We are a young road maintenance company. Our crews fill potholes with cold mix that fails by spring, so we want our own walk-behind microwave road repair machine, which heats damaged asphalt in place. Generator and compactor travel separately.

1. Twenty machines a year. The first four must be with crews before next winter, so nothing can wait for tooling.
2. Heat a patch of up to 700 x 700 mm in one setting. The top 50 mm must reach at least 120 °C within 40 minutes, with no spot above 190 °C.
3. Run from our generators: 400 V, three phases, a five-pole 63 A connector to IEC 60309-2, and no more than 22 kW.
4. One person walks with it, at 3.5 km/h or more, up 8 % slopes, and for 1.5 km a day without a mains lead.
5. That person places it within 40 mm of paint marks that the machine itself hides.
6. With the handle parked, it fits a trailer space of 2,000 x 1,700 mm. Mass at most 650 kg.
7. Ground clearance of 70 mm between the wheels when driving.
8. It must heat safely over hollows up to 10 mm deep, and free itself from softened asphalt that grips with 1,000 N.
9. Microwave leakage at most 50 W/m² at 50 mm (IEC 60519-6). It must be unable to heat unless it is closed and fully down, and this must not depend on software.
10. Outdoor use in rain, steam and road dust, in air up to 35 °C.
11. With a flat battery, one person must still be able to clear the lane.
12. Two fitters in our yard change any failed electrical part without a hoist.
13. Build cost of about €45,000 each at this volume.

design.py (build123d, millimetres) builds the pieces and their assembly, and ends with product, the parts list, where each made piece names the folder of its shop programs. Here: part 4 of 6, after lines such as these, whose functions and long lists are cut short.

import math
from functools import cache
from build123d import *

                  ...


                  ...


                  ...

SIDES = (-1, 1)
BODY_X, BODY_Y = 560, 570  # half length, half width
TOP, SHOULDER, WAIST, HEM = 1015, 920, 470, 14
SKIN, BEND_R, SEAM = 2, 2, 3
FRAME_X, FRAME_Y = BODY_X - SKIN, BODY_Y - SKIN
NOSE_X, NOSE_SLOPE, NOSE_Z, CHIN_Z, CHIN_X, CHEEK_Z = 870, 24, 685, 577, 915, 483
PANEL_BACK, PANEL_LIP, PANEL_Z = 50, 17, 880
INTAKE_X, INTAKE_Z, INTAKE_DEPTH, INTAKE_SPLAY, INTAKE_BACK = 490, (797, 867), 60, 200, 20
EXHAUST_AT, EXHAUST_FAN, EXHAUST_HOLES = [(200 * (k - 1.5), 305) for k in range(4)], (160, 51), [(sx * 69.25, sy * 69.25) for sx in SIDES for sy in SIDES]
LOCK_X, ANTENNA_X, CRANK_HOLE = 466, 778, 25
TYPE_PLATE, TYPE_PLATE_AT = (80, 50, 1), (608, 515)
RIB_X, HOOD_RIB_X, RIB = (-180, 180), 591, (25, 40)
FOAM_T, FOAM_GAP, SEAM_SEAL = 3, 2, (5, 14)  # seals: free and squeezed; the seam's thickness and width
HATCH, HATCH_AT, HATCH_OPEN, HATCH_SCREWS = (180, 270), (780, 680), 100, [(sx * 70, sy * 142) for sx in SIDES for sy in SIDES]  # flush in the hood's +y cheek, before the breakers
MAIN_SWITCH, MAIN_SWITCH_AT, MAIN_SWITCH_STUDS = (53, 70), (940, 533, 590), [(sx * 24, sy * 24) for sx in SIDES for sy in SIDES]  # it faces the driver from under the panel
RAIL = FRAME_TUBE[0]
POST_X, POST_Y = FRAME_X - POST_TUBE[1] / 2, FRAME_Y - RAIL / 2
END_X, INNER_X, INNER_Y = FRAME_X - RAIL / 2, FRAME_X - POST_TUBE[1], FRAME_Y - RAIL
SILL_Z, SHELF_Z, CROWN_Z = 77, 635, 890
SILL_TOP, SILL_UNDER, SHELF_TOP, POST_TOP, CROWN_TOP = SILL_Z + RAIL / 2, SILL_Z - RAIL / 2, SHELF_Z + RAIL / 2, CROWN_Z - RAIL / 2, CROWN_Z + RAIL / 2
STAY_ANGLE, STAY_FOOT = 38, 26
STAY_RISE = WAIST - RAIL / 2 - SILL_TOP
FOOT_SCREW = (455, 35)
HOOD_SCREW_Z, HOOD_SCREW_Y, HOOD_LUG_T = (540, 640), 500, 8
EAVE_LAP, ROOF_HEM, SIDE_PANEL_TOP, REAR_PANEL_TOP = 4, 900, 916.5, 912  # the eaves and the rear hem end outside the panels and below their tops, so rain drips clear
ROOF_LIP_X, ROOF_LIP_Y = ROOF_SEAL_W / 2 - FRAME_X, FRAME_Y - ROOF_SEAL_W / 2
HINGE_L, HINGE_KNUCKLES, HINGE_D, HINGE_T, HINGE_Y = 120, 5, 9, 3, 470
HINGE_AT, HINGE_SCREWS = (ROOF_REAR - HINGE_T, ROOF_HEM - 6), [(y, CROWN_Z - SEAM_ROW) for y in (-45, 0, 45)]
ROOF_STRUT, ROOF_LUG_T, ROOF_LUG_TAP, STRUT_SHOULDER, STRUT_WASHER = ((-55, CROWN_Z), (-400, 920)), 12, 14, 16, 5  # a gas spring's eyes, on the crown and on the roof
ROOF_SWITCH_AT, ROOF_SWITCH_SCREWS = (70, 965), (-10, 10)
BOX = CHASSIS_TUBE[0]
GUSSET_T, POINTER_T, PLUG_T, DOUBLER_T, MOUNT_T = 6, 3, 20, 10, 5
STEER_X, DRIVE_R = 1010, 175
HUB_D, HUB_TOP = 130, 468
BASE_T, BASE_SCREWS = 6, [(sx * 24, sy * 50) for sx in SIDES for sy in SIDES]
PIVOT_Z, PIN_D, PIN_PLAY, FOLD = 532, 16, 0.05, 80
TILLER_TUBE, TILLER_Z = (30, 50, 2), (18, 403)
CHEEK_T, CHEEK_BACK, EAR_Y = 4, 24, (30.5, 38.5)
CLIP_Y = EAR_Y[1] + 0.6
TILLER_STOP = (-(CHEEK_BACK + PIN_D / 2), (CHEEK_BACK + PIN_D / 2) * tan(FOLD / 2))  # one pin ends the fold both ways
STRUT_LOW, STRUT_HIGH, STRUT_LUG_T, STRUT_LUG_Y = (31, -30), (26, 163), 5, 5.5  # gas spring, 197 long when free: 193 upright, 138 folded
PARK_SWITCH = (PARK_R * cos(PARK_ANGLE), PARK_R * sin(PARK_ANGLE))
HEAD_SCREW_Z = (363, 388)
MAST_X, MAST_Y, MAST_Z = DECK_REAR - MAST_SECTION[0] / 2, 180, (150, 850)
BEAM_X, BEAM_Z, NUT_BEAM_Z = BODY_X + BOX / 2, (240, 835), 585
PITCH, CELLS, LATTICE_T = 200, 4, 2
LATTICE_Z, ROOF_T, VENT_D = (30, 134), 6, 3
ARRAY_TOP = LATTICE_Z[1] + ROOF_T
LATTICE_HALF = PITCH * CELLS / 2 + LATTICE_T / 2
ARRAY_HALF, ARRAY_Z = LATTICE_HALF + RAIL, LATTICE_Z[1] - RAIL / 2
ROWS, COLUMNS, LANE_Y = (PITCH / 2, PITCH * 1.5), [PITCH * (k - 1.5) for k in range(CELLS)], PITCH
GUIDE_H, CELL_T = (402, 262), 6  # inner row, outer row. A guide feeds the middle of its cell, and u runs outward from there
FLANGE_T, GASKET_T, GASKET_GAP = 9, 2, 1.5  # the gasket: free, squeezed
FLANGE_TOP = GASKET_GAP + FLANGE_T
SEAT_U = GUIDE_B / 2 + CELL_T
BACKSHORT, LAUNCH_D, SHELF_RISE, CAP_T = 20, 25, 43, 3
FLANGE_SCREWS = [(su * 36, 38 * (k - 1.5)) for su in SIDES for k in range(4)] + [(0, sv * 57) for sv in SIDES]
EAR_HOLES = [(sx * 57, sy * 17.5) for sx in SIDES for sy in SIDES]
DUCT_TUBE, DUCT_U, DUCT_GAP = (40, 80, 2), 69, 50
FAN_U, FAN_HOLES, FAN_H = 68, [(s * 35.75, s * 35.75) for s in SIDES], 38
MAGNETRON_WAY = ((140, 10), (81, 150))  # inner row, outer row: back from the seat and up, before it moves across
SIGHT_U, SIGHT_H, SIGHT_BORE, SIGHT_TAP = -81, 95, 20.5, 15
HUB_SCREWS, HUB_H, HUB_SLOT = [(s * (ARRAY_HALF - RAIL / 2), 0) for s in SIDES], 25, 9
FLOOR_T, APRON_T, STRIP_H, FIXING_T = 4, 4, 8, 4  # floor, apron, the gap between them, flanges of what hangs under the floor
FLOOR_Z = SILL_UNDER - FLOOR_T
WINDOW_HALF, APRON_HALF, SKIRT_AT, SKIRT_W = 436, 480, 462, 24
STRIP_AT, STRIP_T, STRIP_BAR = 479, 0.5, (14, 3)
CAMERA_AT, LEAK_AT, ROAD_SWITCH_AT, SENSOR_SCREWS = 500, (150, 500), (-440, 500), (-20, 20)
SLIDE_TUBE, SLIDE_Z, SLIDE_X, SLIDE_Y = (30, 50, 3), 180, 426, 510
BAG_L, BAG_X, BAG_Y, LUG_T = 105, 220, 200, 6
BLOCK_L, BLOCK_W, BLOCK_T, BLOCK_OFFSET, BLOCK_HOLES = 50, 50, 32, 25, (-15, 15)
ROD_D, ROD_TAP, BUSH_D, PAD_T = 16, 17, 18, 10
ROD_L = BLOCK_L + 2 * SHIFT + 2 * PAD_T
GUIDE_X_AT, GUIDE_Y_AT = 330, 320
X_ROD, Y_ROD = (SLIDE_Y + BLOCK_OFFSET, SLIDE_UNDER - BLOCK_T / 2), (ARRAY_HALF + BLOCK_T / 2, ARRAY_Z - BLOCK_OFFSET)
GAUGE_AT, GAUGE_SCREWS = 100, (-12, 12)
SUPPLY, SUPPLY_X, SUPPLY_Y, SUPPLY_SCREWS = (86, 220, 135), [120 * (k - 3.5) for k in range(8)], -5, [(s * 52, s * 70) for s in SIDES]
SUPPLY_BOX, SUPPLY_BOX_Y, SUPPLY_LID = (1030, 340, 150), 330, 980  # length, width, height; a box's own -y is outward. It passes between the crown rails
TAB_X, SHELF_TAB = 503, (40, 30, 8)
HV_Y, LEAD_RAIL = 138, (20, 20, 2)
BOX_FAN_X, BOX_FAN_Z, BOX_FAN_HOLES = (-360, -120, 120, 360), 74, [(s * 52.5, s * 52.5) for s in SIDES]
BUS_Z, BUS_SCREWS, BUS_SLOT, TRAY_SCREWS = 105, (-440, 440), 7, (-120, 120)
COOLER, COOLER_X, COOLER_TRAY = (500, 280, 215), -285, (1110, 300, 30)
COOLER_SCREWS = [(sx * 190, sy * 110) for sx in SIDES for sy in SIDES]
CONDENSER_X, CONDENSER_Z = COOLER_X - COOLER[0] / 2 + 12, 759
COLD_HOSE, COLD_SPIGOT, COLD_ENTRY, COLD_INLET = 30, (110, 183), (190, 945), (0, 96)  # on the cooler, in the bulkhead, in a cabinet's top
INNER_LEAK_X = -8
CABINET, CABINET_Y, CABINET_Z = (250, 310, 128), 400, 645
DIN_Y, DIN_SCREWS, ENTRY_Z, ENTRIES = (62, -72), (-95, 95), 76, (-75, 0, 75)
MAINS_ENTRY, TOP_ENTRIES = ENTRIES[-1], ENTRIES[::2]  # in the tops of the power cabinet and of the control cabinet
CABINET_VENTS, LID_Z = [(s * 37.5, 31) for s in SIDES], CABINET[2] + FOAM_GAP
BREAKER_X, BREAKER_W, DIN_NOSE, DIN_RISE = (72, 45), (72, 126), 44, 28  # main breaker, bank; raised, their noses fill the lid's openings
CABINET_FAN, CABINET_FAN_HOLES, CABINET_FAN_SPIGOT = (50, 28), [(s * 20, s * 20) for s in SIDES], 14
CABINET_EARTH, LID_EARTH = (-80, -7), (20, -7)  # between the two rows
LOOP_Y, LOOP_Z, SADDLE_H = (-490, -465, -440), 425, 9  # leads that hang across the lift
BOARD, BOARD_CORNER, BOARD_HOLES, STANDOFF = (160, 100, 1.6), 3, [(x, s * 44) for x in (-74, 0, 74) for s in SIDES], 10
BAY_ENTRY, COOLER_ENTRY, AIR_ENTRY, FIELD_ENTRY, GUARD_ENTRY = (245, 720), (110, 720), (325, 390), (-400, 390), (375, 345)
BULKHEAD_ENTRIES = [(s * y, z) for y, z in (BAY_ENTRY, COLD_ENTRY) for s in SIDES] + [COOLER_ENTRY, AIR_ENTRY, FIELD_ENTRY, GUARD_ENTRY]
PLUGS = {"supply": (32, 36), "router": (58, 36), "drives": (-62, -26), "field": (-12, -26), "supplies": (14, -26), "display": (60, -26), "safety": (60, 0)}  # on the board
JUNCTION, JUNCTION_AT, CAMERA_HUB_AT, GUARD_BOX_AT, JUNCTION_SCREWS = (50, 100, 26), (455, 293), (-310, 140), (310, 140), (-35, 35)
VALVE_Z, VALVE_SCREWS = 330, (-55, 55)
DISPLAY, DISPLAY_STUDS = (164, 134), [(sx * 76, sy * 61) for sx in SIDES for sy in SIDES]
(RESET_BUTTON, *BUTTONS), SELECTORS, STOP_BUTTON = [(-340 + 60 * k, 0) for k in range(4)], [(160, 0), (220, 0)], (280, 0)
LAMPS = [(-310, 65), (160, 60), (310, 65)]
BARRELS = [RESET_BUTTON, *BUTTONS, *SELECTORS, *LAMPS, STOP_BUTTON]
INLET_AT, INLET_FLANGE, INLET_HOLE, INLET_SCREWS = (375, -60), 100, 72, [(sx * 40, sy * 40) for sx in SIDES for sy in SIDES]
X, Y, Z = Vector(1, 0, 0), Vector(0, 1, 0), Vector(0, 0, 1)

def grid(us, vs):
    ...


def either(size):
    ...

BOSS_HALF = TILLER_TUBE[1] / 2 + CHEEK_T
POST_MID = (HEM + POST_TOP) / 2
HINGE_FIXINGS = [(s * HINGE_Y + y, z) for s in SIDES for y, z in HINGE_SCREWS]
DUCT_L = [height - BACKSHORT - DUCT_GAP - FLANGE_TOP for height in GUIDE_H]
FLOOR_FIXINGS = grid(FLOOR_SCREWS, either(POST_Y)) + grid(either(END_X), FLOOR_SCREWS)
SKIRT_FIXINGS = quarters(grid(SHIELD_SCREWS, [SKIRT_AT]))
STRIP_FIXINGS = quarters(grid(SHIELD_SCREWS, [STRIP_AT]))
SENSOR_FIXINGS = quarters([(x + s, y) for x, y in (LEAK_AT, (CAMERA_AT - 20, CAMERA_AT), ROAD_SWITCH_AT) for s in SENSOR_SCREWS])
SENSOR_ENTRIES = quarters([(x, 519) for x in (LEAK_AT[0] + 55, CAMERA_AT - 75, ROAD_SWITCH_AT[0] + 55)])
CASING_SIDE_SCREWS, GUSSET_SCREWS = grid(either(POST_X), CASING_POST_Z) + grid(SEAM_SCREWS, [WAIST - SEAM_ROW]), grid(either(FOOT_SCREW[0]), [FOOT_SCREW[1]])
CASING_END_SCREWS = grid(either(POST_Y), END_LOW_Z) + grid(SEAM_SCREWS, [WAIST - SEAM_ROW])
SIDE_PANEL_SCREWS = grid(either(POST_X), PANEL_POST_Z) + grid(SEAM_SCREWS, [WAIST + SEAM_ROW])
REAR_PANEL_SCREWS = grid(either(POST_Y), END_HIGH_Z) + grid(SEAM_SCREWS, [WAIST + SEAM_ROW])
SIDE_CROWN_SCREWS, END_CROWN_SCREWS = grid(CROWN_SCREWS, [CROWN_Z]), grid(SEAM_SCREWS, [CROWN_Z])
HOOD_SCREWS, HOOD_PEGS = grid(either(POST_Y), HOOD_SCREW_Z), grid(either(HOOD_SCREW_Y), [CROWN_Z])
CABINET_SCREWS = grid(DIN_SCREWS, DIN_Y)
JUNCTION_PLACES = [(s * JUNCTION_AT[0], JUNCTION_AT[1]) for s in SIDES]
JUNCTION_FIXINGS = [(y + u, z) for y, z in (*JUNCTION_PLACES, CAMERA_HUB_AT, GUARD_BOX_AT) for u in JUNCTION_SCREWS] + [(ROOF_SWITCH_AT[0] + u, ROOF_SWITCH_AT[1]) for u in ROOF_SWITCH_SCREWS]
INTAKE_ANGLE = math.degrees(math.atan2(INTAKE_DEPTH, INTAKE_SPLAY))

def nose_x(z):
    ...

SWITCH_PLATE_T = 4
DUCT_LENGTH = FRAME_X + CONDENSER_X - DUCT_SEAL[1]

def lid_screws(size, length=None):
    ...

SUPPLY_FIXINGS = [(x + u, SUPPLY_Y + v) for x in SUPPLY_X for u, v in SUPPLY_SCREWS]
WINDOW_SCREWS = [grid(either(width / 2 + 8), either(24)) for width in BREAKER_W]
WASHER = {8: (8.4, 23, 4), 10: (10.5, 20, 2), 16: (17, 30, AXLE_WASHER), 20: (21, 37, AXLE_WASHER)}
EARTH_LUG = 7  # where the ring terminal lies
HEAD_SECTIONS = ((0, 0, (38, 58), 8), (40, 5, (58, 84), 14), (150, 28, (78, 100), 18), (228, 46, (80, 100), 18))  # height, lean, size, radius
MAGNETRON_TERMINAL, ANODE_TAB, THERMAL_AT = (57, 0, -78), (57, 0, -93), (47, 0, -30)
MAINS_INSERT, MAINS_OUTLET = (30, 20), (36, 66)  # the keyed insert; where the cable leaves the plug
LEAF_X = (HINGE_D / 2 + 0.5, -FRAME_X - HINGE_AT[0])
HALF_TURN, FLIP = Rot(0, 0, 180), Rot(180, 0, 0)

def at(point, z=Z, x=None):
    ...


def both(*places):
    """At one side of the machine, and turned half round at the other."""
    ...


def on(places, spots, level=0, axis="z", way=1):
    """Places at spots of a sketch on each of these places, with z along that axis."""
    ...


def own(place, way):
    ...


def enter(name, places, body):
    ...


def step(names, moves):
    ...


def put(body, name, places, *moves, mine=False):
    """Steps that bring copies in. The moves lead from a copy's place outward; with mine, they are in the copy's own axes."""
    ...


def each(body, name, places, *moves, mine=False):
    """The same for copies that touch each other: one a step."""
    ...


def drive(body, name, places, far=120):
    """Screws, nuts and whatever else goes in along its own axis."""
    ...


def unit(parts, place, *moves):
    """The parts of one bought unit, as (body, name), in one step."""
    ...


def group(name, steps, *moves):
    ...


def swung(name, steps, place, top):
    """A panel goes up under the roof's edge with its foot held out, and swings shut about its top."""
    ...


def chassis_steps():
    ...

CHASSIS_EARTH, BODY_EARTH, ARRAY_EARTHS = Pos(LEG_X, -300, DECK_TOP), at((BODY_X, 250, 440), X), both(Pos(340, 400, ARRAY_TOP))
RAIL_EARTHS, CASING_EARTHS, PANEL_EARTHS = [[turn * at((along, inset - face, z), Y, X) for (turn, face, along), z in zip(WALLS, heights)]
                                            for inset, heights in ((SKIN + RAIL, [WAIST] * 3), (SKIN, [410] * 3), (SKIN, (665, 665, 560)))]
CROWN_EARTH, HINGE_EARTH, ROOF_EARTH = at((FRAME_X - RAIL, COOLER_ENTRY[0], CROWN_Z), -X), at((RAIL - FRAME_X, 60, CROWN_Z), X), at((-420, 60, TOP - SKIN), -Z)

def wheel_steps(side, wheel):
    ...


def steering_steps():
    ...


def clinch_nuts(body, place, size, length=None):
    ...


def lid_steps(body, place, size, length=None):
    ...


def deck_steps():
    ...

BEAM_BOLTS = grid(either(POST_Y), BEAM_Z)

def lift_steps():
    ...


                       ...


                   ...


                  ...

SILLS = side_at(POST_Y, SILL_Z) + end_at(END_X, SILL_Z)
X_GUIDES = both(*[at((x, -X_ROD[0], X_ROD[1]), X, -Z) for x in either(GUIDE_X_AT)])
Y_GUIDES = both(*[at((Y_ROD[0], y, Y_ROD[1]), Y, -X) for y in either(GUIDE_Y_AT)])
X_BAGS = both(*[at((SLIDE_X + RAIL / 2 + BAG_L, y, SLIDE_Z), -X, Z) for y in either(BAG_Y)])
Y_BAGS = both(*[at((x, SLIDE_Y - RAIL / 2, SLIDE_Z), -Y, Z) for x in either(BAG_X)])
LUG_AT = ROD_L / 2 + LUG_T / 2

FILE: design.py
def frame_steps():
    b, run = "body", STAY_RISE / tan(STAY_ANGLE)
    posts = lambda s: [at((s * POST_X, y, POST_MID), s * X, Z) for y in either(POST_Y)]
    stays = [at((s * (STAY_FOOT + run / 2), y, SILL_TOP + STAY_RISE / 2), -s * Y, (s * cos(STAY_ANGLE), 0, sin(STAY_ANGLE))) for y in either(POST_Y) for s in SIDES]
    return [
        *put(b, "End sill", SILLS[2], Z * 100), *put(b, "Front post", posts(1), X * 100), *drive(b, "Post sleeve", on(Location(), BEAM_BOLTS, POST_X, "x")),
        *put(b, "Side sill", SILLS[:2], X * -100), *put(b, "Rear post", posts(-1), X * -100), *put(b, "End sill", SILLS[3], X * -100),
        *put(b, "Side rail", side_at(POST_Y, WAIST), Y * -100, mine=True),
        *put(b, "End rail", end_at(END_X, WAIST), Y * -100, mine=True),
        *put(b, "Shelf rail", end_at(END_X, SHELF_Z), Y * -100, mine=True),
        *put(b, "Lead rail", [box * Pos(0, HV_Y + SADDLE_H + LEAD_RAIL[0] / 2, SHELF_Z - SHELF_TOP) for box in SUPPLY_BOXES], Z * 100),
        *drive(b, "Cable saddle", [box * at((x, HV_Y + SADDLE_H, SHELF_Z - SHELF_TOP), -Y, Z) for box in SUPPLY_BOXES for x in SUPPLY_X]),
        *put(b, "Shelf tab", both(*[Pos(TAB_X, middle + y, SHELF_TOP) for middle in either(SUPPLY_BOX_Y) for y in TRAY_SCREWS]), Z * 100),
        *put(b, "Crown end", end_at(END_X, CROWN_Z)[0], Z * 100), *put(b, "Crown rear", end_at(END_X, CROWN_Z)[1], Z * 100),
        *put(b, "Crown side", [Pos(0, 0, CROWN_Z) * turn * Pos(0, -POST_Y, 0) for turn in (Location(), FLIP)], Z * 100),
        *put(b, "Frame stay", stays[:2], Y * -100), *put(b, "Frame stay", stays[2:], Y * 100),
        *put(b, "Foot gusset", [Pos(s * FOOT_SCREW[0], y, FOOT_SCREW[1]) * Rot(0, 0, 90 - 90 * s) for s in SIDES for y in either(FRAME_Y - MOUNT_T / 2)], Z * -100),
        *put(b, "Sill lug", both(*[Pos(x + u, *X_ROD) for x in either(GUIDE_X_AT) for u in either(LUG_AT)]), Y * 100, mine=True),
        *put(b, "Bag bracket", both(*[Pos(SLIDE_X + RAIL / 2 + BAG_L, y, SLIDE_Z) for y in either(BAG_Y)]), X * 100, mine=True),
        *drive(b, "Earth stud", [*RAIL_EARTHS, CROWN_EARTH, HINGE_EARTH]),
        *drive(b, "Rivet nut M5", [
            *on(SIDE_PLACES, CASING_SIDE_SCREWS + SIDE_PANEL_SCREWS, SKIN, "y", -1), *on(REAR_PLACE, CASING_END_SCREWS + REAR_PANEL_SCREWS, SKIN, "y", -1),
            *on(SIDE_PLACES, SIDE_CROWN_SCREWS, SKIN, "y", -1), *on(REAR_PLACE, END_CROWN_SCREWS + HINGE_FIXINGS, SKIN, "y", -1),
            *on(Location(), CASING_END_SCREWS + END_CROWN_SCREWS + HOOD_SCREWS, FRAME_X, "x")], 40),
        *drive(b, "Rivet nut M6", on(Location(), FLOOR_FIXINGS, SILL_UNDER, way=-1) + TRAY_FIXINGS + strut_seats(ROOF_STRUT[0]), 40),
        *drive(b, "Rivet nut M4", on(GAUGE_PLACES, grid(GAUGE_SCREWS, [0]), 0, "y"), 40),
        *put(b, "Foot", [Pos(x, y, 0) for x, y in grid(either(POST_X), either(POST_Y))], Z * -100),
    ]


def guide_steps(name, places, fixed, moving, way):
    """Rod, block and stop pads go together aside, and in as one."""
    return [s for k, place in enumerate(places, 1) for s in group(f"{name} {k}", [
        *drive(moving, "Slide block", place), *drive(moving, "Slide bush", place), *drive(fixed, "Guide rod", place),
        *put(fixed, "Stop pad", [place * turn * Pos(0, 0, ROD_L / 2 - PAD_T) for turn in (Location(), FLIP)], Z * 50, mine=True)], own(place, way))]


def rod_screws(body, places, out):
    heads = [(place, place * turn * Pos(0, 0, ROD_L / 2 + LUG_T)) for place in places for turn in (Location(), FLIP)]
    return [s for place, head in heads for s in put(body, "Cap screw M8x20", head, own(head, Z * 25), *[own(place, move) for move in out])]


def block_screws(body, places, way):
    return drive(body, "Cap screw M6x45", on(places, grid([BLOCK_OFFSET], BLOCK_HOLES), way * BLOCK_T / 2, "x", way), 100)


def block_nuts(body, places, way):
    return drive(body, "Rivet nut M6", on(places, grid([BLOCK_OFFSET], BLOCK_HOLES), -way * BLOCK_T / 2, "x", way), 40)


def slide_steps():
    s = "cross slide"
    return [
        *guide_steps("x guide", X_GUIDES, "body", s, Y * -100), *rod_screws("body", X_GUIDES, [Y * -100]),
        *group(s, [
            *put(s, "Slide side", side_at(SLIDE_Y, SLIDE_Z)[0], Z * 100), *put(s, "Slide end", end_at(SLIDE_X, SLIDE_Z), Z * 100), *put(s, "Slide side", side_at(SLIDE_Y, SLIDE_Z)[1], Z * 100),
            *drive(s, "Slide sleeve", [place * Pos(0, 0, BAG_L + RAIL / 2) for place in X_BAGS] + [place * Pos(0, 0, -RAIL / 2) for place in Y_BAGS], 60),
            *put(s, "Slide lug", both(*[Pos(Y_ROD[0], y + v, Y_ROD[1]) for y in either(GUIDE_Y_AT) for v in either(LUG_AT)]), X * 100, mine=True),
            *block_nuts(s, X_GUIDES, 1),
        ], Z * 160, X * -1100),
        *block_screws(s, X_GUIDES, 1),
    ]


def cell_places(row):
    return both(*[Pos(ROWS[row], y, ARRAY_TOP) for y in COLUMNS])


def lane_side(k):
    """The side of cell k of a row on which its cable lane lies."""
    return 1 if k % 2 == 0 else -1


def magnetron_places(row):
    return [cell * at((SEAT_U, 0, GUIDE_H[row] - BACKSHORT), -X, Y * lane_side(k)) for k, cell in enumerate(cell_places(row))]


CELL_PLACES = cell_places(0) + cell_places(1)
HUB_PLACES = [Pos(0, y, ARRAY_TOP) for y in either(LANE_Y)]


def guide_weldments(row, tall):
    a, height, steps = "array", GUIDE_H[row], []
    for k, cell in enumerate(cell_places(row), 1):
        face = cell * Pos(0, 0, GASKET_GAP)
        steps += group(f"{tall} guide {k}", [
            *put(a, "Guide flange", face, Z * 100),
            *put(a, f"{tall} guide", cell, Z * 100),
            *put(a, "Guide cap", cell * Pos(0, 0, height), Z * 100),
            *put(a, "Magnetron seat", cell * Pos(SEAT_U, 0, height - BACKSHORT), X * 150, mine=True),
            *put(a, f"{tall} duct", cell * at((DUCT_U, 0, FLANGE_TOP + DUCT_L[row] / 2), Y, Z), Y * 100, mine=True),
            *put(a, "Fan shelf", cell * Pos(FAN_U, 0, height - BACKSHORT + SHELF_RISE), Z * 100),
            *put(a, "Window", face, Z * -100), *put(a, "Guide gasket", face, Z * -100),
        ], Z * 500)
    return steps


def fan_shelves(row):
    return [cell * Pos(FAN_U, 0, GUIDE_H[row] - BACKSHORT + SHELF_RISE + CELL_T) for cell in cell_places(row)]


def magnetron_steps():
    """They go in as they are changed in service: down through the open roof and the place of a supply box, and across to their cells. An outer one's fan goes on after it."""
    a, steps = "array", []
    way = lambda place, rise: [Z * rise, Y * (math.copysign(SUPPLY_BOX_Y, place.position.Y) - place.position.Y), Z * 700]
    for row, (back, rise) in enumerate(MAGNETRON_WAY):
        for place in magnetron_places(row):
            steps += unit([(a, "Magnetron"), (a, "Antenna gasket")], place, own(place, Z * -back), *way(place, rise))
            steps += put(a, "Cap screw M4x8", on(place, EAR_HOLES, -1.6, way=-1), own(place, Z * -112), *way(place, rise))
    for shelf in fan_shelves(1):
        steps += put(a, "Magnetron fan", shelf, *way(shelf, 60)) + put(a, "Cap screw M4x45", on(shelf, FAN_HOLES, FAN_H), *way(shelf, 60))
    return steps


def array_steps():
    a, middle = "array", Pos(0, 0, sum(LATTICE_Z) / 2)
    return [
        *group("array", [
            *put(a, "Lattice strip", middle, Z * 150),
            *put(a, "Lattice strip", [middle * Rot(0, 0, 90) * Pos(0, y, 0) * FLIP for y in (-PITCH, 0, PITCH)], Z * 150),
            *put(a, "Lattice strip", [middle * Pos(0, y, 0) for y in either(PITCH)], Z * -150),
            *each(a, "Lattice wall", [middle * Rot(0, 0, turn) * Pos(LATTICE_T / 2, LATTICE_T / 2 - LATTICE_HALF, 0) for turn in (0, 90, 180, 270)], Y * -100, mine=True),
            *put(a, "Lattice roof", Pos(0, 0, LATTICE_Z[1]), Z * 100),
            *put(a, "Array bar", side_at(ARRAY_HALF - RAIL / 2, ARRAY_Z), Y * -100, mine=True),
            *put(a, "Array beam", end_at(ARRAY_HALF - RAIL / 2, ARRAY_Z), Y * -100, mine=True),
            *put(a, "Array apron", Pos(0, 0, SILL_UNDER + STRIP_H), Z * -100),
            *put(a, "Array lug", both(*[Pos(x, SLIDE_Y - RAIL / 2 - BAG_L - LUG_T, SLIDE_Z) for x in either(BAG_X)]), Z * 100),
            *drive(a, "Sight tube", [cell * at((SIGHT_U, 0, 0), Z, -Y) for cell in CELL_PLACES]), *drive(a, "Earth stud", ARRAY_EARTHS), *block_nuts(a, Y_GUIDES, -1),
            *drive(a, "Pyrometer", on(CELL_PLACES, [(SIGHT_U, 0)], SIGHT_H)),
            *guide_weldments(0, "Tall"), *guide_weldments(1, "Short"),
            *drive(a, "Cap screw M6x16", on(CELL_PLACES, FLANGE_SCREWS, FLANGE_TOP), 500),
            *drive(a, "Cell hub", HUB_PLACES, 500), *drive(a, "Cap screw M5x10", on(HUB_PLACES, HUB_SCREWS, 5)),
            *drive(a, "Magnetron fan", fan_shelves(0), 200), *drive(a, "Cap screw M4x45", on(fan_shelves(0), FAN_HOLES, FAN_H), 200),
            *guide_steps("y guide", Y_GUIDES, "cross slide", a, X * -100), *block_screws(a, Y_GUIDES, -1),
        ], Z * -700),
        *rod_screws("cross slide", Y_GUIDES, [X * -40, Y * 190, X * -300]),
        *[s for place in X_BAGS for s in unit([("body", "Bag sleeve"), ("cross slide", "Bag piston")], place, Z * 100, own(place, Z * -300))],
        *[s for place in Y_BAGS for s in unit([("cross slide", "Bag sleeve"), (a, "Bag piston")], place, Z * 800)],
        *drive("body", "Button screw M8x16", [place * Pos(0, 0, -LUG_T) * FLIP for place in X_BAGS]),
        *drive("cross slide", "Cap screw M8x40", [place * Pos(0, 0, BAG_L + RAIL) for place in X_BAGS] + [place * Pos(0, 0, -RAIL) * FLIP for place in Y_BAGS], 60),
        *drive(a, "Button screw M8x16", [place * Pos(0, 0, BAG_L + LUG_T) for place in Y_BAGS], 40),
    ]


QUARTERS = [Rot(0, 0, turn) for turn in (0, 90, 180, 270)]
GAUGE_PLACES = [sill * Pos(GAUGE_AT, RAIL / 2, 0) for sill in (SILLS[0], SILLS[2])]


def floor_steps():
    b, floor, bar_top = "body", Pos(0, 0, FLOOR_Z), SILL_UNDER + FOAM_GAP + STRIP_T + STRIP_BAR[1]
    round_floor = lambda reach, z: [turn * Pos(0, reach, z) for turn in QUARTERS]
    return [
        *put(b, "Shift sensor", GAUGE_PLACES, Y * 15, Z * -150, mine=True), *drive(b, "Cap screw M4x25", on(GAUGE_PLACES, grid(GAUGE_SCREWS, [0]), 12, "y"), 30),
        *group("shield", [
            *put(b, "Shield floor", floor, Z * 100), *drive(b, "Floor grommet", on(floor, SENSOR_ENTRIES)),
            *put(b, "Strip gasket", round_floor(STRIP_AT, SILL_UNDER), Z * 100), *put(b, "Contact strip", round_floor(STRIP_AT, SILL_UNDER + FOAM_GAP), Z * 100),
            *put(b, "Strip bar", round_floor(STRIP_AT, bar_top - STRIP_BAR[1] / 2), Z * 100), *drive(b, "Countersunk screw M4x10", on(Location(), STRIP_FIXINGS, bar_top)),
            *put(b, "Skirt gasket", round_floor(SKIRT_AT, FLOOR_Z - FOAM_T), Z * -100), *put(b, "Chain skirt", round_floor(SKIRT_AT, FLOOR_Z - FOAM_GAP), Z * -100),
            *drive(b, "Button screw M4x10", on(floor, SKIRT_FIXINGS, -FOAM_GAP - FIXING_T, way=-1)),
            *put(b, "Camera", [turn * Pos(CAMERA_AT - 20, CAMERA_AT, FLOOR_Z) for turn in QUARTERS], Z * -100),
            *put(b, "Leak detector", [turn * Pos(*LEAK_AT, FLOOR_Z) for turn in QUARTERS], Z * -100),
            *put(b, "Road switch", [turn * Pos(*ROAD_SWITCH_AT, FLOOR_Z) for turn in QUARTERS], Z * -100),
            *drive(b, "Button screw M4x8", on(floor, SENSOR_FIXINGS, -FIXING_T, way=-1)),
        ], Z * -150),
        *drive(b, "Button screw M6x16", on(floor, FLOOR_FIXINGS, way=-1)),
    ]


SUPPLY_BOXES = side_at(SUPPLY_BOX_Y, SHELF_TOP)
COOLER_PLACE = Pos(COOLER_X, 0, SHELF_TOP + SKIN)
INNER_LEAK = Pos(INNER_LEAK_X, 0, SHELF_TOP) * Rot(0, 0, 90)  # it watches the waveguides' joints and the sliding seal
TRAY_FIXINGS = on(Pos(0, 0, SHELF_TOP), grid(either(END_X), TRAY_SCREWS))


def cooler_steps():
    b = "body"
    return [
        *group("cooler", [
            *put(b, "Cooler tray", Pos(0, 0, SHELF_TOP), Z * 100), *drive(b, "Clinch nut M4", on(INNER_LEAK, grid(SENSOR_SCREWS, [0]), SKIN)),
            *put(b, "Cooler", COOLER_PLACE, Z * 100), *drive(b, "Button screw M6x12", on(COOLER_PLACE, COOLER_SCREWS, -SKIN, way=-1)), *put(b, "Duct seal", Pos(CONDENSER_X, 0, CONDENSER_Z), X * -100),
        ], Z * 5, X * -1200),
        *put(b, "Leak detector", INNER_LEAK, Z * -5, X * 150, Z * 600), *drive(b, "Button screw M4x10", on(INNER_LEAK, grid(SENSOR_SCREWS, [0]), -FIXING_T, way=-1), 60),
        *[s for end in SIDES for s in put(b, "Button screw M6x16", [p * Pos(0, 0, SKIN) for p in TRAY_FIXINGS if p.position.X * end > 0], Z * 40, X * end * 100)],
    ]


def supply_steps():
    """Boxes, supplies, lids and all their screws come from above."""
    b, steps, wall = "body", [], SUPPLY_BOX[1] / 2
    for k, box in enumerate(SUPPLY_BOXES, 1):
        fans = [box * at((x, SKIN - wall, BOX_FAN_Z), Y, X) for x in BOX_FAN_X]
        steps += group(f"supply box {k}", [
            *put(b, "Supply tray", box, Z * 100), *clinch_nuts(b, box, SUPPLY_BOX, SUPPLY_LID), *drive(b, "Clinch nut M4", on(box, SUPPLY_FIXINGS, way=-1)),
            *drive(b, "Grommet", on(box, grid(SUPPLY_X, [HV_Y]), SKIN, way=-1)),
            *put(b, "Box fan", fans, own(box, Y * 60), Z * 200), *drive(b, "Button screw M4x12", on(fans, BOX_FAN_HOLES, -SKIN, way=-1)),
            *put(b, "Supply bus", box * Pos(0, wall - SKIN, BUS_Z), Y * -60, Z * 100, mine=True), *drive(b, "Button screw M4x10", on(box, grid(BUS_SCREWS, [BUS_Z]), wall, "y")),
        ], Z * 500)
    return [
        *steps, *drive(b, "Button screw M6x10", on(SUPPLY_BOXES, grid(either(TAB_X), TRAY_SCREWS), SKIN), 500),
        *drive(b, "Supply", [box * Pos(x, SUPPLY_Y, SKIN) for box in SUPPLY_BOXES for x in SUPPLY_X], 500), *drive(b, "Button screw M4x8", on(SUPPLY_BOXES, SUPPLY_FIXINGS, SKIN + 2), 500),
        *put(b, "Supply lid", [box * Pos(0, 0, SUPPLY_BOX[2]) for box in SUPPLY_BOXES], Z * 500),
        *[s for box in SUPPLY_BOXES for s in lid_steps(b, box, SUPPLY_BOX, SUPPLY_LID)],
    ]


CONTROL_PLACE, POWER_PLACE = CABINETS = [at((BODY_X, s * CABINET_Y, CABINET_Z), X, Y) for s in SIDES]
DIN_DEVICES = [(POWER_PLACE, 0, (("Contactor", -70), ("Contactor", -5), ("Main riser", BREAKER_X[0]))), (POWER_PLACE, 1, (("Earth block", -94), ("Safety relay", -46), ("Bank riser", BREAKER_X[1]))),
               (CONTROL_PLACE, 0, (("Router", 92), ("Low voltage supply", 35), ("Charger", -58)))]
WALL = Pos(BODY_X, 0, 0)


def entries(place, spots, side):
    return on(place, spots, side * (CABINET[1] / 2 - SKIN), "y", side)


def cabinet_studs(place):
    """On the cabinet's back, and inside its lid."""
    return on(place, [CABINET_EARTH], SKIN) + on(place, [LID_EARTH], LID_Z, way=-1)


def cabinet_fan_place(place):
    return place * at((COLD_INLET[0], CABINET[1] / 2, COLD_INLET[1]), Y, X)


def tray_steps(name, place, top_entries):
    b = "body"
    return [*put(b, name, place, X * 100), *drive(b, "Panel earth stud", cabinet_studs(place)[0], 200), *clinch_nuts(b, place, CABINET), *drive(b, "Filter vent", entries(place, CABINET_VENTS, -1)),
            *drive(b, "Grommet", entries(place, grid(ENTRIES, [ENTRY_Z]), -1) + entries(place, grid(top_entries, [ENTRY_Z]), 1)),
            *put(b, "Clinch nut M4", on(cabinet_fan_place(place), CABINET_FAN_HOLES, -SKIN, way=-1), Z * 12, mine=True)]


def cabinet_lid_steps(name, place):
    b, top = "body", place * Pos(0, 0, LID_Z)
    return [*put(b, name, top, X * 100), *drive(b, "Panel earth stud", cabinet_studs(place)[1], 200), *put(b, "Lid gasket", [top * Pos(0, y, 0) for x, y in lid_screws(CABINET) if x > 0], X * -200),
            *put(b, "End gasket", [place * end for end in both(Pos(CABINET[0] / 2 + FOAM_GAP, 0, 0))], X * -200)]


def cabinet_steps():
    b, rails = "body", [place * Pos(0, DIN_Y[k], SKIN) for place, k, _ in DIN_DEVICES]
    board = CONTROL_PLACE * Pos(0, DIN_Y[1], STANDOFF)
    return [
        *group("bulkhead", [
            *put(b, "Bulkhead", WALL, X * 100), *drive(b, "Earth stud", BODY_EARTH), *drive(b, "Cable saddle", [at((BODY_X, y, LOOP_Z), X, Z) for y in LOOP_Y]),
            *drive(b, "Clinch nut M5", on(CABINETS, CABINET_SCREWS, -SKIN, way=-1)),
            *drive(b, "Grommet", on(WALL, BULKHEAD_ENTRIES, -SKIN, "x")),
            *put(b, "Valve block", Pos(FRAME_X, 0, VALVE_Z), X * -100), *put(b, "Junction box", [Pos(FRAME_X, *spot) for spot in JUNCTION_PLACES], X * -100),
            *put(b, "Camera hub", Pos(FRAME_X, *CAMERA_HUB_AT), X * -100), *put(b, "Guard box", Pos(FRAME_X, *GUARD_BOX_AT), X * -100),
            *put(b, "Roof switch", Pos(FRAME_X, *ROOF_SWITCH_AT), Z * -20, X * -100), *put(b, "Seam seal", WALL, X * 100),
            *drive(b, "Button screw M5x10", on(WALL, grid(VALVE_SCREWS, [VALVE_Z]), 0, "x")), *drive(b, "Button screw M5x12", on(WALL, JUNCTION_FIXINGS, 0, "x")),
            *group("power cabinet", tray_steps("Power cabinet", POWER_PLACE, ()), X * 100),
            *group("control cabinet", [*tray_steps("Control cabinet", CONTROL_PLACE, TOP_ENTRIES),
                                       *drive(b, "Standoff", on(board, BOARD_HOLES, -STANDOFF), -100), *drive(b, "Control board", board, 200), *drive(b, "Cap screw M3x6", on(board, BOARD_HOLES, BOARD[2]), 200)], X * 100),
            *drive(b, "DIN rail", rails, 200),
            *drive(b, "Button screw M5x8", on(rails, grid(DIN_SCREWS, [0]), 1) + on(CONTROL_PLACE, grid(DIN_SCREWS, DIN_Y[1:]), SKIN), 200),
            *[s for rail, (place, _, devices) in zip(rails, DIN_DEVICES) for name, x in devices for s in put(b, name, rail * Pos(x, 0, 0), Y * math.copysign(400, place.position.Y))],
            *[s for rail, name, x in zip(rails, ("Main breaker", "Breaker bank"), BREAKER_X) for s in put(b, name, rail * Pos(x, 0, DIN_RISE), Y * 400)],
        ], X * 200),
        *drive(b, "Button screw M5x16", on(WALL, CASING_END_SCREWS + END_CROWN_SCREWS, 0, "x")),
    ]


PANEL = at((nose_x(PANEL_Z) - PANEL_BACK, 0, PANEL_Z), (cos(NOSE_SLOPE), 0, sin(NOSE_SLOPE)), Y)
SIDE_PLACES, REAR_PLACE = side_at(BODY_Y, 0), end_at(BODY_X, 0)[1]
EXHAUST_PLACES, FRONT_EARTH = [REAR_PLACE * at((x, SKIN, z), Y, X) for x, z in EXHAUST_AT], PANEL * Pos(INLET_AT[0] - 75, INLET_AT[1] - 25, -SKIN) * FLIP


def casing_steps():
    b = "body"
    return [
        *[s for k, (side, stud) in enumerate(zip(SIDE_PLACES, CASING_EARTHS), 1)
          for s in group(f"casing {k}", [*put(b, "Casing side", side, Z * 100), *drive(b, "Earth stud", stud)], own(side, Y * -100))],
        *drive(b, "Button screw M5x16", on(SIDE_PLACES, CASING_SIDE_SCREWS, 0, "y", -1)), *drive(b, "Button screw M5x8", on(SIDE_PLACES, GUSSET_SCREWS, 0, "y", -1)),
    ]


HATCH_PLACE, MAIN_SWITCH_PLACE = at((HATCH_AT[0], BODY_Y, HATCH_AT[1]), Y, X), at(MAIN_SWITCH_AT, X, Y)
MAINS_PLACE = Pos(BODY_X + ENTRY_Z, CABINET_Y + MAINS_ENTRY, CABINET_Z + CABINET[1] / 2)
HINGE_PLACES = [Pos(HINGE_AT[0], y, HINGE_AT[1]) for y in either(HINGE_Y)]
ROOF_STRUT_WAY = Vector(ROOF_STRUT[1][0] - ROOF_STRUT[0][0], 0, ROOF_STRUT[1][1] - ROOF_STRUT[0][1]).normalized()


def roof_eye(end, side):
    x, z = ROOF_STRUT[end]
    return [x, side * (INNER_Y - (STRUT_SHOULDER + STRUT_WASHER) / 2), z]


def roof_steps():
    b, r, lock, (low, high) = "body", "roof", Pos(LOCK_X, 0, TOP), [strut_seats(spot) for spot in ROOF_STRUT]
    eye = lambda end, side: [at(roof_eye(end, side), ROOF_STRUT_WAY, Y.cross(ROOF_STRUT_WAY))]
    return [
        *put(b, "Roof seal", side_at(ROOF_LIP_Y, CROWN_TOP), Z * 200), *put(b, "Roof seal", end_at(ROOF_LIP_X, CROWN_TOP)[0], Z * 200),
        *group("roof", [
            *put(r, "Roof", Location(), Z * 100), *put(r, "Roof end", Location(), Z * -200), *put(r, "Roof rib", [at((x, 0, TOP - SKIN), Z, Y) for x in RIB_X], Z * -200),
            *put(r, "Rear lip", Pos(ROOF_LIP_X, 0, 0), Z * -200), *put(r, "Side lip", [Pos(0, y, 0) for y in either(ROOF_LIP_Y)], Z * -200),
            *put(r, "Roof lug", [Pos(ROOF_STRUT[1][0], 0, ROOF_STRUT[1][1]) * place for place in both(Pos(0, INNER_Y, 0))], Z * -200), *drive(r, "Panel earth stud", ROOF_EARTH),
            *[s for place in HINGE_PLACES for s in unit([(b, "Fixed leaf"), (r, "Roof leaf")], place, X * -100)],
            *unit([(r, "Lock"), ("lock cam", "Lock key")], lock, Z * 100), *drive(r, "Barrel nut", lock * Pos(0, 0, -SKIN) * FLIP, 200),
            *put("lock cam", "Lock cam", lock, Z * -200), *drive("lock cam", "Button screw M6x10", lock * Pos(0, 0, -17) * FLIP, 200),
            *drive(r, "Strut washer", high),
            *[step([*enter("Roof strut rod", eye(0, side), f"roof strut rod {k}"), *enter("Roof strut tube", eye(1, side), f"roof strut tube {k}")], [Z * -200]) for k, side in enumerate(SIDES, 1)],
            *drive(r, "Shoulder screw", high),
        ], X * -20, Z * 200),
        *drive(b, "Button screw M5x16", on(Location(), HINGE_FIXINGS, HINGE_AT[0] + LEAF_X[0], "x", -1)),  # before the gas springs are pinned
        *[s for seat in low for s in put(b, "Strut washer", seat, Z * -45, own(seat, Z * -150))],
        *[s for seat in low for s in put(b, "Shoulder screw", seat, own(seat, Z * 35), Z * -45, own(seat, Z * -150))],
    ]


def cover_steps():
    b, stop, inlet, duct_at = "body", PANEL * Pos(*STOP_BUTTON), PANEL * Pos(*INLET_AT), Pos(DUCT_LENGTH / 2 - FRAME_X, 0, CONDENSER_Z)
    windows = [POWER_PLACE * Pos(x, y, LID_Z + SKIN) for x, y in zip(BREAKER_X, DIN_Y)]
    flat = lambda spots: [PANEL * Pos(*spot) for spot in spots]
    fans, sides = [cabinet_fan_place(place) for place in CABINETS], []
    for k, side in enumerate(SIDE_PLACES, 1):
        recess = side * Pos(0, SKIN, sum(INTAKE_Z) / 2)
        ends = [recess * Pos(s * INTAKE_X, 0, 0) * Rot(0, 0, s * (90 - INTAKE_ANGLE)) * Pos(s * SKIN / 2, 0, 0) for s in SIDES]
        sides += swung(f"side {k}", [*put(b, "Side panel", side, Z * 100), *drive(b, "Panel earth stud", PANEL_EARTHS[k - 1]), *put(b, "Intake", recess, Y * 100, mine=True),
                                     *put(b, "Intake end", ends, own(side, Y * 100))], side, SIDE_PANEL_TOP)
    return [
        *unit([(b, "Mains socket"), (b, "Mains plug")], MAINS_PLACE, Z * 120), *put(b, "Gland nut", MAINS_PLACE * Pos(0, 0, -SKIN) * FLIP, Z * -25, X * 100, Z * 300),
        *drive(b, "Cabinet fan", fans, 300), *drive(b, "Cap screw M4x35", on(fans, CABINET_FAN_HOLES, CABINET_FAN[1]), 300),
        *group("control lid", cabinet_lid_steps("Cabinet lid", CONTROL_PLACE), X * 50, Z * 400),
        *group("power lid", [*cabinet_lid_steps("Breaker lid", POWER_PLACE), *drive(b, "Main window", windows[0]), *drive(b, "Breaker window", windows[1]),
                             *drive(b, "Button screw M4x8", [screw for window, spots in zip(windows, WINDOW_SCREWS) for screw in on(window, spots, -SKIN, way=-1)], 200)], X * 50, Z * 400),
        *drive(b, "Button screw M4x10", on(CABINETS, lid_screws(CABINET), LID_Z + SKIN), 40),
        *group("front hood", [
            *put(b, "Front hood", Location(), Z * 100), *put(b, "Front panel", PANEL, X * 300),
            *put(b, "Hood lug", [Pos(BODY_X, y, sum(HOOD_SCREW_Z) / 2) for y in either(POST_Y)], X * -100),
            *put(b, "Shoulder lug", [Pos(BODY_X + SEAM + HOOD_LUG_T / 2, 0, 0) * place for place in both(Pos(0, HOOD_SCREW_Y, CROWN_Z))], X * -100),
            *put(b, "Switch plate", MAIN_SWITCH_PLACE, Z * -200), *put(b, "Roof rib", at((HOOD_RIB_X, 0, TOP - SKIN), Z, Y), Z * -600), *drive(b, "Panel earth stud", FRONT_EARTH),
            *drive(b, "Cap screw M5x20", on(Location(), HOOD_PEGS, BODY_X + SEAM + HOOD_LUG_T, "x"), 60),
            *unit([(b, "Display"), (b, "Screen")], PANEL, own(PANEL, Z * 200)), *drive(b, "Nut M4", on(PANEL, DISPLAY_STUDS, -SKIN, way=-1), 450),
            *drive(b, "Reset button", flat([RESET_BUTTON]), 200), *drive(b, "Push button", flat(BUTTONS), 200), *drive(b, "Selector", flat(SELECTORS), 200), *drive(b, "Lamp", flat(LAMPS), 200),
            *drive(b, "Stop collar", stop, 200), *drive(b, "Stop button", stop * Pos(0, 0, 1), 200),
            *drive(b, "Barrel nut", on(PANEL, BARRELS, -SKIN, way=-1), 450),
            *unit([(b, "Inlet"), (b, "Inlet pins"), (b, "Inlet ring")], inlet, own(PANEL, Z * 200)),
            *drive(b, "Button screw M5x16", on(inlet, INLET_SCREWS, 5), 200), *drive(b, "Nut M5", on(inlet, INLET_SCREWS, -SKIN, way=-1), 450),
            *unit([(b, "Hatch frame"), ("hatch", "Hatch door")], HATCH_PLACE, Y * -100), *drive(b, "Button screw M4x8", on(HATCH_PLACE, HATCH_SCREWS)),
            *drive(b, "Main switch", MAIN_SWITCH_PLACE, 200), *drive(b, "Nut M4", on(MAIN_SWITCH_PLACE, MAIN_SWITCH_STUDS, -SWITCH_PLATE_T, way=-1), 100),
            *drive(b, "Type plate", at((TYPE_PLATE_AT[0], -BODY_Y, TYPE_PLATE_AT[1]), -Y, X)),
            *drive(b, "Crank cap", Pos(MAST_X, 0, TOP)), *drive(b, "LTE antenna", Pos(ANTENNA_X, 0, TOP)),
            *drive(b, "Thin nut", on(Location(), [(ANTENNA_X, 0)], TOP - SKIN, way=-1), 600),
        ], X * 18, Z * 45, X * 650),
        *drive(b, "Cap screw M5x20", on(Location(), HOOD_SCREWS, BODY_X + HOOD_LUG_T, "x"), 500),  # a long key reaches them under the panel
        *roof_steps(),
        *group("rear casing", [*put(b, "Casing rear", REAR_PLACE, X * -100), *drive(b, "Earth stud", CASING_EARTHS[2]),
                               *drive(b, "Exhaust fan", EXHAUST_PLACES), *drive(b, "Button screw M4x12", on(EXHAUST_PLACES, EXHAUST_HOLES, -SKIN, way=-1))], X * -150),
        *swung("rear panel", [*put(b, "Rear panel", REAR_PLACE, X * -100), *drive(b, "Panel earth stud", PANEL_EARTHS[2]),
                              *each(b, "Cooler duct", [duct_at, duct_at * FLIP], X * 100)], REAR_PLACE, REAR_PANEL_TOP),
        *drive(b, "Button screw M5x16", on(REAR_PLACE, CASING_END_SCREWS + REAR_PANEL_SCREWS + END_CROWN_SCREWS, 0, "y", -1)),
        *sides,
        *drive(b, "Button screw M5x16", on(SIDE_PLACES, SIDE_PANEL_SCREWS + SIDE_CROWN_SCREWS, 0, "y", -1)),
    ]


PIVOT = Pos(STEER_X, 0, PIVOT_Z)
STRUT_WAY = Vector(STRUT_HIGH[0] - STRUT_LOW[0], 0, STRUT_HIGH[1] - STRUT_LOW[1]).normalized()
TILLER_HEAD = PIVOT * Pos(0, 0, TILLER_Z[1])

def tiller_steps():
    s, t, axle = "steering", "tiller", lambda spot, y, way=Y: PIVOT * at((spot[0], y, spot[1]), way, X)
    eye = lambda spot: PIVOT * at((spot[0], 0, spot[1]), STRUT_WAY, Y.cross(STRUT_WAY))
    (low, lean, (deep, wide), _), (high, more, (deeper, _), _) = HEAD_SECTIONS[2:]
    face = Vector(more + deeper / 2 - lean - deep / 2, 0, high - low)
    pins, lugs = [(0, 0), TILLER_STOP], STRUT_LUG_Y + STRUT_LUG_T
    return [
        *group("tiller base", [
            *put(s, "Tiller base", Pos(STEER_X, 0, HUB_TOP), Z * 100),
            *put(s, "Strut lug", [PIVOT * Pos(STRUT_LOW[0], y, STRUT_LOW[1]) for y in (-lugs, STRUT_LUG_Y)], Z * 100),
            *put(s, "Tiller ear", [PIVOT * Pos(0, y, 0) for y in (-EAR_Y[1], EAR_Y[0])], Z * 100),
        ], Z * 60, X * 200),
        *drive(s, "Hex bolt M8x20", on(Pos(STEER_X, 0, HUB_TOP), BASE_SCREWS, BASE_T)),
        *group("tiller", [
            *put(t, "Tiller arm", PIVOT * at((0, 0, sum(TILLER_Z) / 2), Y, Z), Z * 100),
            *put(t, "Tiller cheek", PIVOT * Pos(0, -BOSS_HALF, 0), Y * -100), *put(t, "Tiller cheek", PIVOT * Pos(0, BOSS_HALF - CHEEK_T, 0), Y * 100),
            *drive(t, "Pivot boss", axle((0, 0), 0)),
            *drive(t, "Pivot bush", [axle((0, 0), side * BOSS_HALF, side * Y) for side in SIDES]),
            step([*enter("Tiller head", [TILLER_HEAD], t), *enter("Belly button", [TILLER_HEAD], t),
                  *enter("Throttle", [TILLER_HEAD * Pos(44, side * (wide / 2 + 9), high - 14) for side in SIDES], t),
                  *enter("Tiller key", [TILLER_HEAD * Pos(Vector(lean + deep / 2, 0, low) + face / 5) * at((0, 0, 0), face, Y.cross(face))], t)], [Z * 150]),
            *drive(t, "Button screw M6x16", on(PIVOT, grid([0], HEAD_SCREW_Z), TILLER_TUBE[0] / 2, "x")),
        ], Z * 100, X * 250),
        *drive(s, "Tiller pin", [axle(spot, -EAR_Y[1]) for spot in pins], -120),
        *put(s, "E-clip", [axle(spot, CLIP_Y) for spot in pins], X * -30, Z * 100, mine=True),
        *drive(s, "Proximity switch", axle(PARK_SWITCH, EAR_Y[0] + 0.5), 50), *drive(s, "Thin nut", axle(PARK_SWITCH, EAR_Y[1]), 50),
        step([*enter("Strut rod", [eye(STRUT_LOW)], "strut rod"), *enter("Strut tube", [eye(STRUT_HIGH)], "strut tube")], [X * 200]),
        *put(t, "Strut spacer", [axle(STRUT_HIGH, side * (BOSS_HALF - CHEEK_T), -side * Y) for side in SIDES], X * 200),
        *drive(s, "Cap screw M8x35", axle(STRUT_LOW, -lugs, -Y)), *drive(s, "Lock nut M8", axle(STRUT_LOW, lugs)),
        *drive(t, "Cap screw M8x70", axle(STRUT_HIGH, -BOSS_HALF, -Y)), *drive(t, "Lock nut M8", axle(STRUT_HIGH, BOSS_HALF)),
    ]


ORDER = [
    *chassis_steps(), *wheel_steps(-1, "right wheel"), *wheel_steps(1, "left wheel"), *steering_steps(), *deck_steps(), *lift_steps(),
    *group("body", [*frame_steps(), *slide_steps(), *array_steps(), *floor_steps(), *cooler_steps(), *cabinet_steps(), *casing_steps(), *magnetron_steps(), *supply_steps()], X * -1400),
    *put("body", "Washer M10", on(WALL, BEAM_BOLTS, BOX, "x"), X * 115, Z * 60, X * 500),
    *put("body", "Hex bolt M10x110", on(WALL, BEAM_BOLTS, BOX + WASHER[10][2], "x"), X * 113, Z * 60, X * 500),
    *[s for side in SIDES for s in put("body", "Lock nut M10", on(Location(), grid([side * POST_Y], BEAM_Z), INNER_X, "x", -1), X * -30, Y * side * -34, Z * 900)],
    *cover_steps(), *tiller_steps(),
]


MAINS, SIGNAL, PLUS, HIGH_VOLTAGE, EARTH, HOSE, CORD = "#e07818 plastic", "#8b9096 plastic", "#c0281e plastic", "#f4f4f0 plastic", "#8fb82a plastic", "#2a6fd0 plastic", "black rubber"
SILICONE, CABLE_BEND = "#c8643c plastic", 3.4  # diameters


def cable(d, finish, *runs):
    """A run is a body and the corners of the way on it. Between two runs the cable hangs free, and draws its slack from the bights beside that span."""
    through = []
    for body, *corners in runs:
        corners = [Vector(c) for c in corners]
        ways = [(b - a).normalized() for a, b in zip(corners, corners[1:])]
        points = [(corners[0], ways[0])]
        for corner, u, v in zip(corners[1:], ways, ways[1:]):
            setback = CABLE_BEND * d * tan(u.get_angle(v) / 2)
            points += [(corner - u * setback, u), (corner + v * setback, v)]
        through += [[body, [round(v, 2) for v in point], [round(v, 4) for v in way]] for point, way in points + [(corners[-1], ways[-1])]]
    return {"d": d, "finish": finish, "through": through}


def within(place, *corners):
    return [(place * Pos(c)).position for c in corners]


def loop(a, b, way):
    """From one terminal out, across, and back in to another."""
    level = max(Vector(a).dot(way.normalized()), Vector(b).dot(way.normalized())) + way.length
    return [a, *[Vector(c) + way.normalized() * (level - Vector(c).dot(way.normalized())) for c in (a, b)], b]


ENTRY_X, RISER_Y, UNDER_CABINET = BODY_X + ENTRY_Z, 258, CABINET_Z - CABINET[1] / 2
UPPER_RAIL, LOWER_RAIL = [CABINET_Z + v for v in DIN_Y]
BUS_END, BUS_LEVEL = (460, SUPPLY_BOX_Y - SUPPLY_BOX[1] / 2 + SKIN + 11), SHELF_TOP + BUS_Z


def to_plug(name, x, y):
    """Up through a grommet of the control cabinet and on to a plug of the board."""
    u, v = PLUGS[name]
    return [(x, y, UNDER_CABINET + 15), (x, u - CABINET_Y, LOWER_RAIL + v), (BODY_X + STANDOFF + BOARD[2], u - CABINET_Y, LOWER_RAIL + v)]


def earth_tag(stud, way):
    return within(stud, Z * EARTH_LUG)[0] + way * 7


def mains_cables():
    b, top, under, bank = "body", UPPER_RAIL + 43, UPPER_RAIL - 43, (LOWER_RAIL - 41, LOWER_RAIL + 41)
    (bay_y, bay_z), (bus_x, bus_y) = BAY_ENTRY, BUS_END
    (switch_x, switch_y, switch_z), outlet = Vector(MAIN_SWITCH_AT) + Z * MAIN_SWITCH[0] / 2, within(MAINS_PLACE, (MAINS_OUTLET[0], 0, MAINS_OUTLET[1]))[0]
    cores = [(618 + 9 * k, colour) for k, colour in enumerate(("#6b4226 plastic", CORD, SIGNAL))]
    return [
        cable(14.5, CORD, (b, *within(PANEL, (*INLET_AT, -35), (*INLET_AT, -110)), (820, 480, 760), (switch_x - 55, switch_y, 700), (switch_x - 55, switch_y, switch_z))),
        cable(14.5, CORD, (b, (switch_x - 25, switch_y, switch_z), (switch_x - 25, switch_y, 720), (855, switch_y, outlet.Z), outlet + X * 70, outlet)),
        cable(14.5, CORD, (b, MAINS_PLACE.position, (ENTRY_X, 475, top))),
        *[cable(5, colour, (b, *loop((x, 475, under), (x, 400, under), Z * -22))) for x, colour in cores],
        *[cable(5, colour, (b, *loop((x, 395, top), (x, 330, top), Z * 25))) for x, colour in cores],
        *[cable(5, colour, (b, (x, 330, under), (x, 330, 630), (x, 392, 634), (x, 392, bank[1]))) for x, colour in cores],
        cable(5, MAINS, (b, (615, 495, under), (615, 495, bank[1]))),
        cable(5, HOSE, (b, (607, 455, under), (607, 455, 645), (607, 315, 645), (605, 315, LOWER_RAIL + 38))),  # neutral
        cable(6, CORD, (b, (600, 300, LOWER_RAIL - 38), (600, 300, 508), (600, 420, 508), (600, 420, bank[0]))),  # neutral and earth to the bank's bars
        cable(5, EARTH, (b, (612, 455, top), (612, 455, 780), (612, 290, 780), (600, 290, LOWER_RAIL + 38))),
        cable(5, EARTH, (b, (607, 320, LOWER_RAIL - 38), (607, 320, 517), (ENTRY_X - 10, 322, 505), (ENTRY_X - 10, 322, 440), (567, 290, 440), earth_tag(BODY_EARTH, Y))),
        cable(11, CORD, (b, (ENTRY_X - 7, 400, bank[0]), (ENTRY_X - 7, 400, 425), (650, RISER_Y, 425), (650, RISER_Y, bay_z), (590, bay_y + 5, bay_z), (535, bay_y, bay_z), (520, bus_y, BUS_LEVEL), (bus_x, bus_y, BUS_LEVEL))),
        cable(11, CORD, (b, (ENTRY_X + 7, 400, bank[0]), (ENTRY_X + 7, 400, 410), (598, RISER_Y, 410), (598, RISER_Y, 670), (600, 0, 690), (602, -bay_y, bay_z), (525, -bay_y, bay_z), (515, -bus_y, BUS_LEVEL), (bus_x, -bus_y, BUS_LEVEL))),
        cable(8, CORD, (b, (ENTRY_X - 6, 475, bank[0]), (ENTRY_X - 6, 475, 400), (580, RISER_Y, 465), (580, RISER_Y, 690), (592, *COOLER_ENTRY), (500, *COOLER_ENTRY), (440, 130, 665), (COOLER_X + COOLER[0] / 2, 130, 665))),
        cable(8, CORD, (b, (ENTRY_X + 6, 475, bank[0]), (ENTRY_X + 6, 475, 395), (668, RISER_Y, 395), (668, RISER_Y, 780), (596, RISER_Y, 780), (596, -RISER_Y, 780), (648, -RISER_Y, 780), (660, -RISER_Y, 850), (690, -320, 860), (690, -430, 860), (ENTRY_X, -475, 860), (ENTRY_X, -475, UPPER_RAIL + 50))),
        cable(6, MAINS, (b, *loop((600, -430, UPPER_RAIL + 50), (600, -365, UPPER_RAIL + 50), Z * 25))),
    ]


def earth_cables():
    """Every cover has a lead of its own to the frame, and the frame one to the bulkhead; a cabinet's lid has one to the cabinet, and that to an earth terminal."""
    b, cables = "body", []
    for rail, *covers in zip(RAIL_EARTHS, CASING_EARTHS, PANEL_EARTHS):
        for cover, way in zip(covers, (-Z, Z)):
            start, end = earth_tag(rail, way), earth_tag(cover, -way)
            cables.append(cable(4, EARTH, (b, start, Vector(start.X, start.Y, end.Z - 15 * way.Z), end - way * 15, end)))
    for place, way, terminal in ((POWER_PLACE, -Z, LOWER_RAIL + 38), (CONTROL_PLACE, Z, UPPER_RAIL - 50)):
        back, lid_stud = cabinet_studs(place)
        start = earth_tag(back, way)
        cables += [cable(4, EARTH, (b, *loop(earth_tag(lid_stud, -Y), earth_tag(back, -Y), Y * -31))), cable(4, EARTH, (b, start, (start.X, start.Y, terminal)))]
    crown, hinge_side, roof, (y, z) = earth_tag(CROWN_EARTH, -Z), earth_tag(HINGE_EARTH, Y), earth_tag(ROOF_EARTH, Y), COOLER_ENTRY
    return cables + [
        cable(4, EARTH, (b, hinge_side, hinge_side + Y * 70, hinge_side + Vector(40, 70, 20)), ("roof", roof + Vector(-10, 70, -40), roof + Y * 70, roof)),
        cable(4, EARTH, (b, crown, (crown.X, y, z + 10), (574, y, z + 10), (574, 200, 690), (567, 250, 665), earth_tag(BODY_EARTH, Z))),
        cable(4, EARTH, (b, earth_tag(FRONT_EARTH, Y), *within(PANEL, (INLET_AT[0] - 52, INLET_AT[1] - 25, -SKIN - EARTH_LUG), (INLET_AT[0] - 52, INLET_AT[1] - 15, -55), (INLET_AT[0] - 20, INLET_AT[1] - 15, -55), (INLET_AT[0] - 20, INLET_AT[1] - 15, -35)))),
    ]


def fan_cables():
    b, (box_y, box_z), half, x = "body", JUNCTION_AT, EXHAUST_FAN[0] / 2, EXHAUST_FAN[1] - FRAME_X - 8
    fans, z = sorted(place.position.Y for place in EXHAUST_PLACES), EXHAUST_AT[0][1]
    side, top = CABINET_Y - CABINET_FAN[0] / 2, CABINET_Z + CABINET[1] / 2 + 22
    half_way = [(645, side, top), (645, 246, top), (645, 246, 768), (585, 246, 768)]
    return [
        cable(4, SIGNAL, (b, (657, -side, top), (657, -335, top), (644, -335, top - 16), (644, -335, top - 40), (644, -342, UPPER_RAIL + 50))),  # the cabinets' fans, from the 24 V supply
        cable(4, SIGNAL, (b, *half_way, *[(u, -y, v) for u, y, v in half_way[::-1]])),
        cable(5, CORD, (b, (530, -box_y - JUNCTION[1] / 2, box_z), (530, -524, box_z), (-480, -524, box_z), (x, fans[0] - half - 50, z), (x, fans[0] - half, z))),
        *[cable(5, CORD, (b, (x, one + half, z), (x, other - half, z))) for one, other in zip(fans, fans[1:])],
        cable(5, CORD, (b, (515, -490, box_z + JUNCTION[2] / 2), (515, -490, 590), (515, -155, 590), (515, -155, 815), (515, -215, 815), (515, -215, BUS_LEVEL + 12), (485, -BUS_END[1], BUS_LEVEL + 12), (BUS_END[0], -BUS_END[1], BUS_LEVEL + 12))),
    ]


def supply_cables():
    b, cables, terminal = "body", [], SUPPLY_Y + SUPPLY[1] / 2 + 6
    for box in SUPPLY_BOXES:
        lane = [place for row in (0, 1) for place in magnetron_places(row) if place.position.Y * box.position.Y > 0]
        for x, place in zip(SUPPLY_X, sorted(lane, key=lambda place: (round(place.position.X * own(box, X).X), place.position.Y))):
            cathode = within(place, MAGNETRON_TERMINAL)[0].X
            bight = cathode + math.copysign(60, own(box, X * x).X - cathode)  # it gives slack for the shift
            cables.append(cable(8, MAINS, (b, *within(box, (x, SUPPLY_BOX[1] / 2 - SKIN - 28, BUS_Z), (x, terminal, BUS_Z)))))
            for d, finish, u, end, reach in ((5, HIGH_VOLTAGE, x - 2.3, MAGNETRON_TERMINAL, 22), (4, PLUS, x + 2.7, ANODE_TAB, 29)):  # cathode and filament; anode return
                tip, bend = within(place, end, Vector(end) + X * reach)
                aside = Vector(bight, bend.Y, bend.Z)
                cables.append(cable(d, finish, (b, *within(box, (u, terminal, SKIN + 40), (u, HV_Y, SKIN + 40), (u, HV_Y, -22))), ("array", aside + Z * 5, aside - Z * 35, bend - Z * 35, bend, tip)))
        fans, front = 12 - SUPPLY_BOX[1] / 2, own(box, X).X
        cables += [cable(4, SIGNAL, (b, *within(box, (one + 60, fans, 30), (other - 60, fans, 30)))) for one, other in zip(BOX_FAN_X, BOX_FAN_X[1:])]
        cables += [cable(4, SIGNAL, (b, *within(box, (-front * 420, fans, 30), (-front * 478, fans, 30), (-front * 478, 157, 30), (-front * 478, 157, BUS_Z), (-front * BUS_END[0], 157, BUS_Z))))]
    return cables
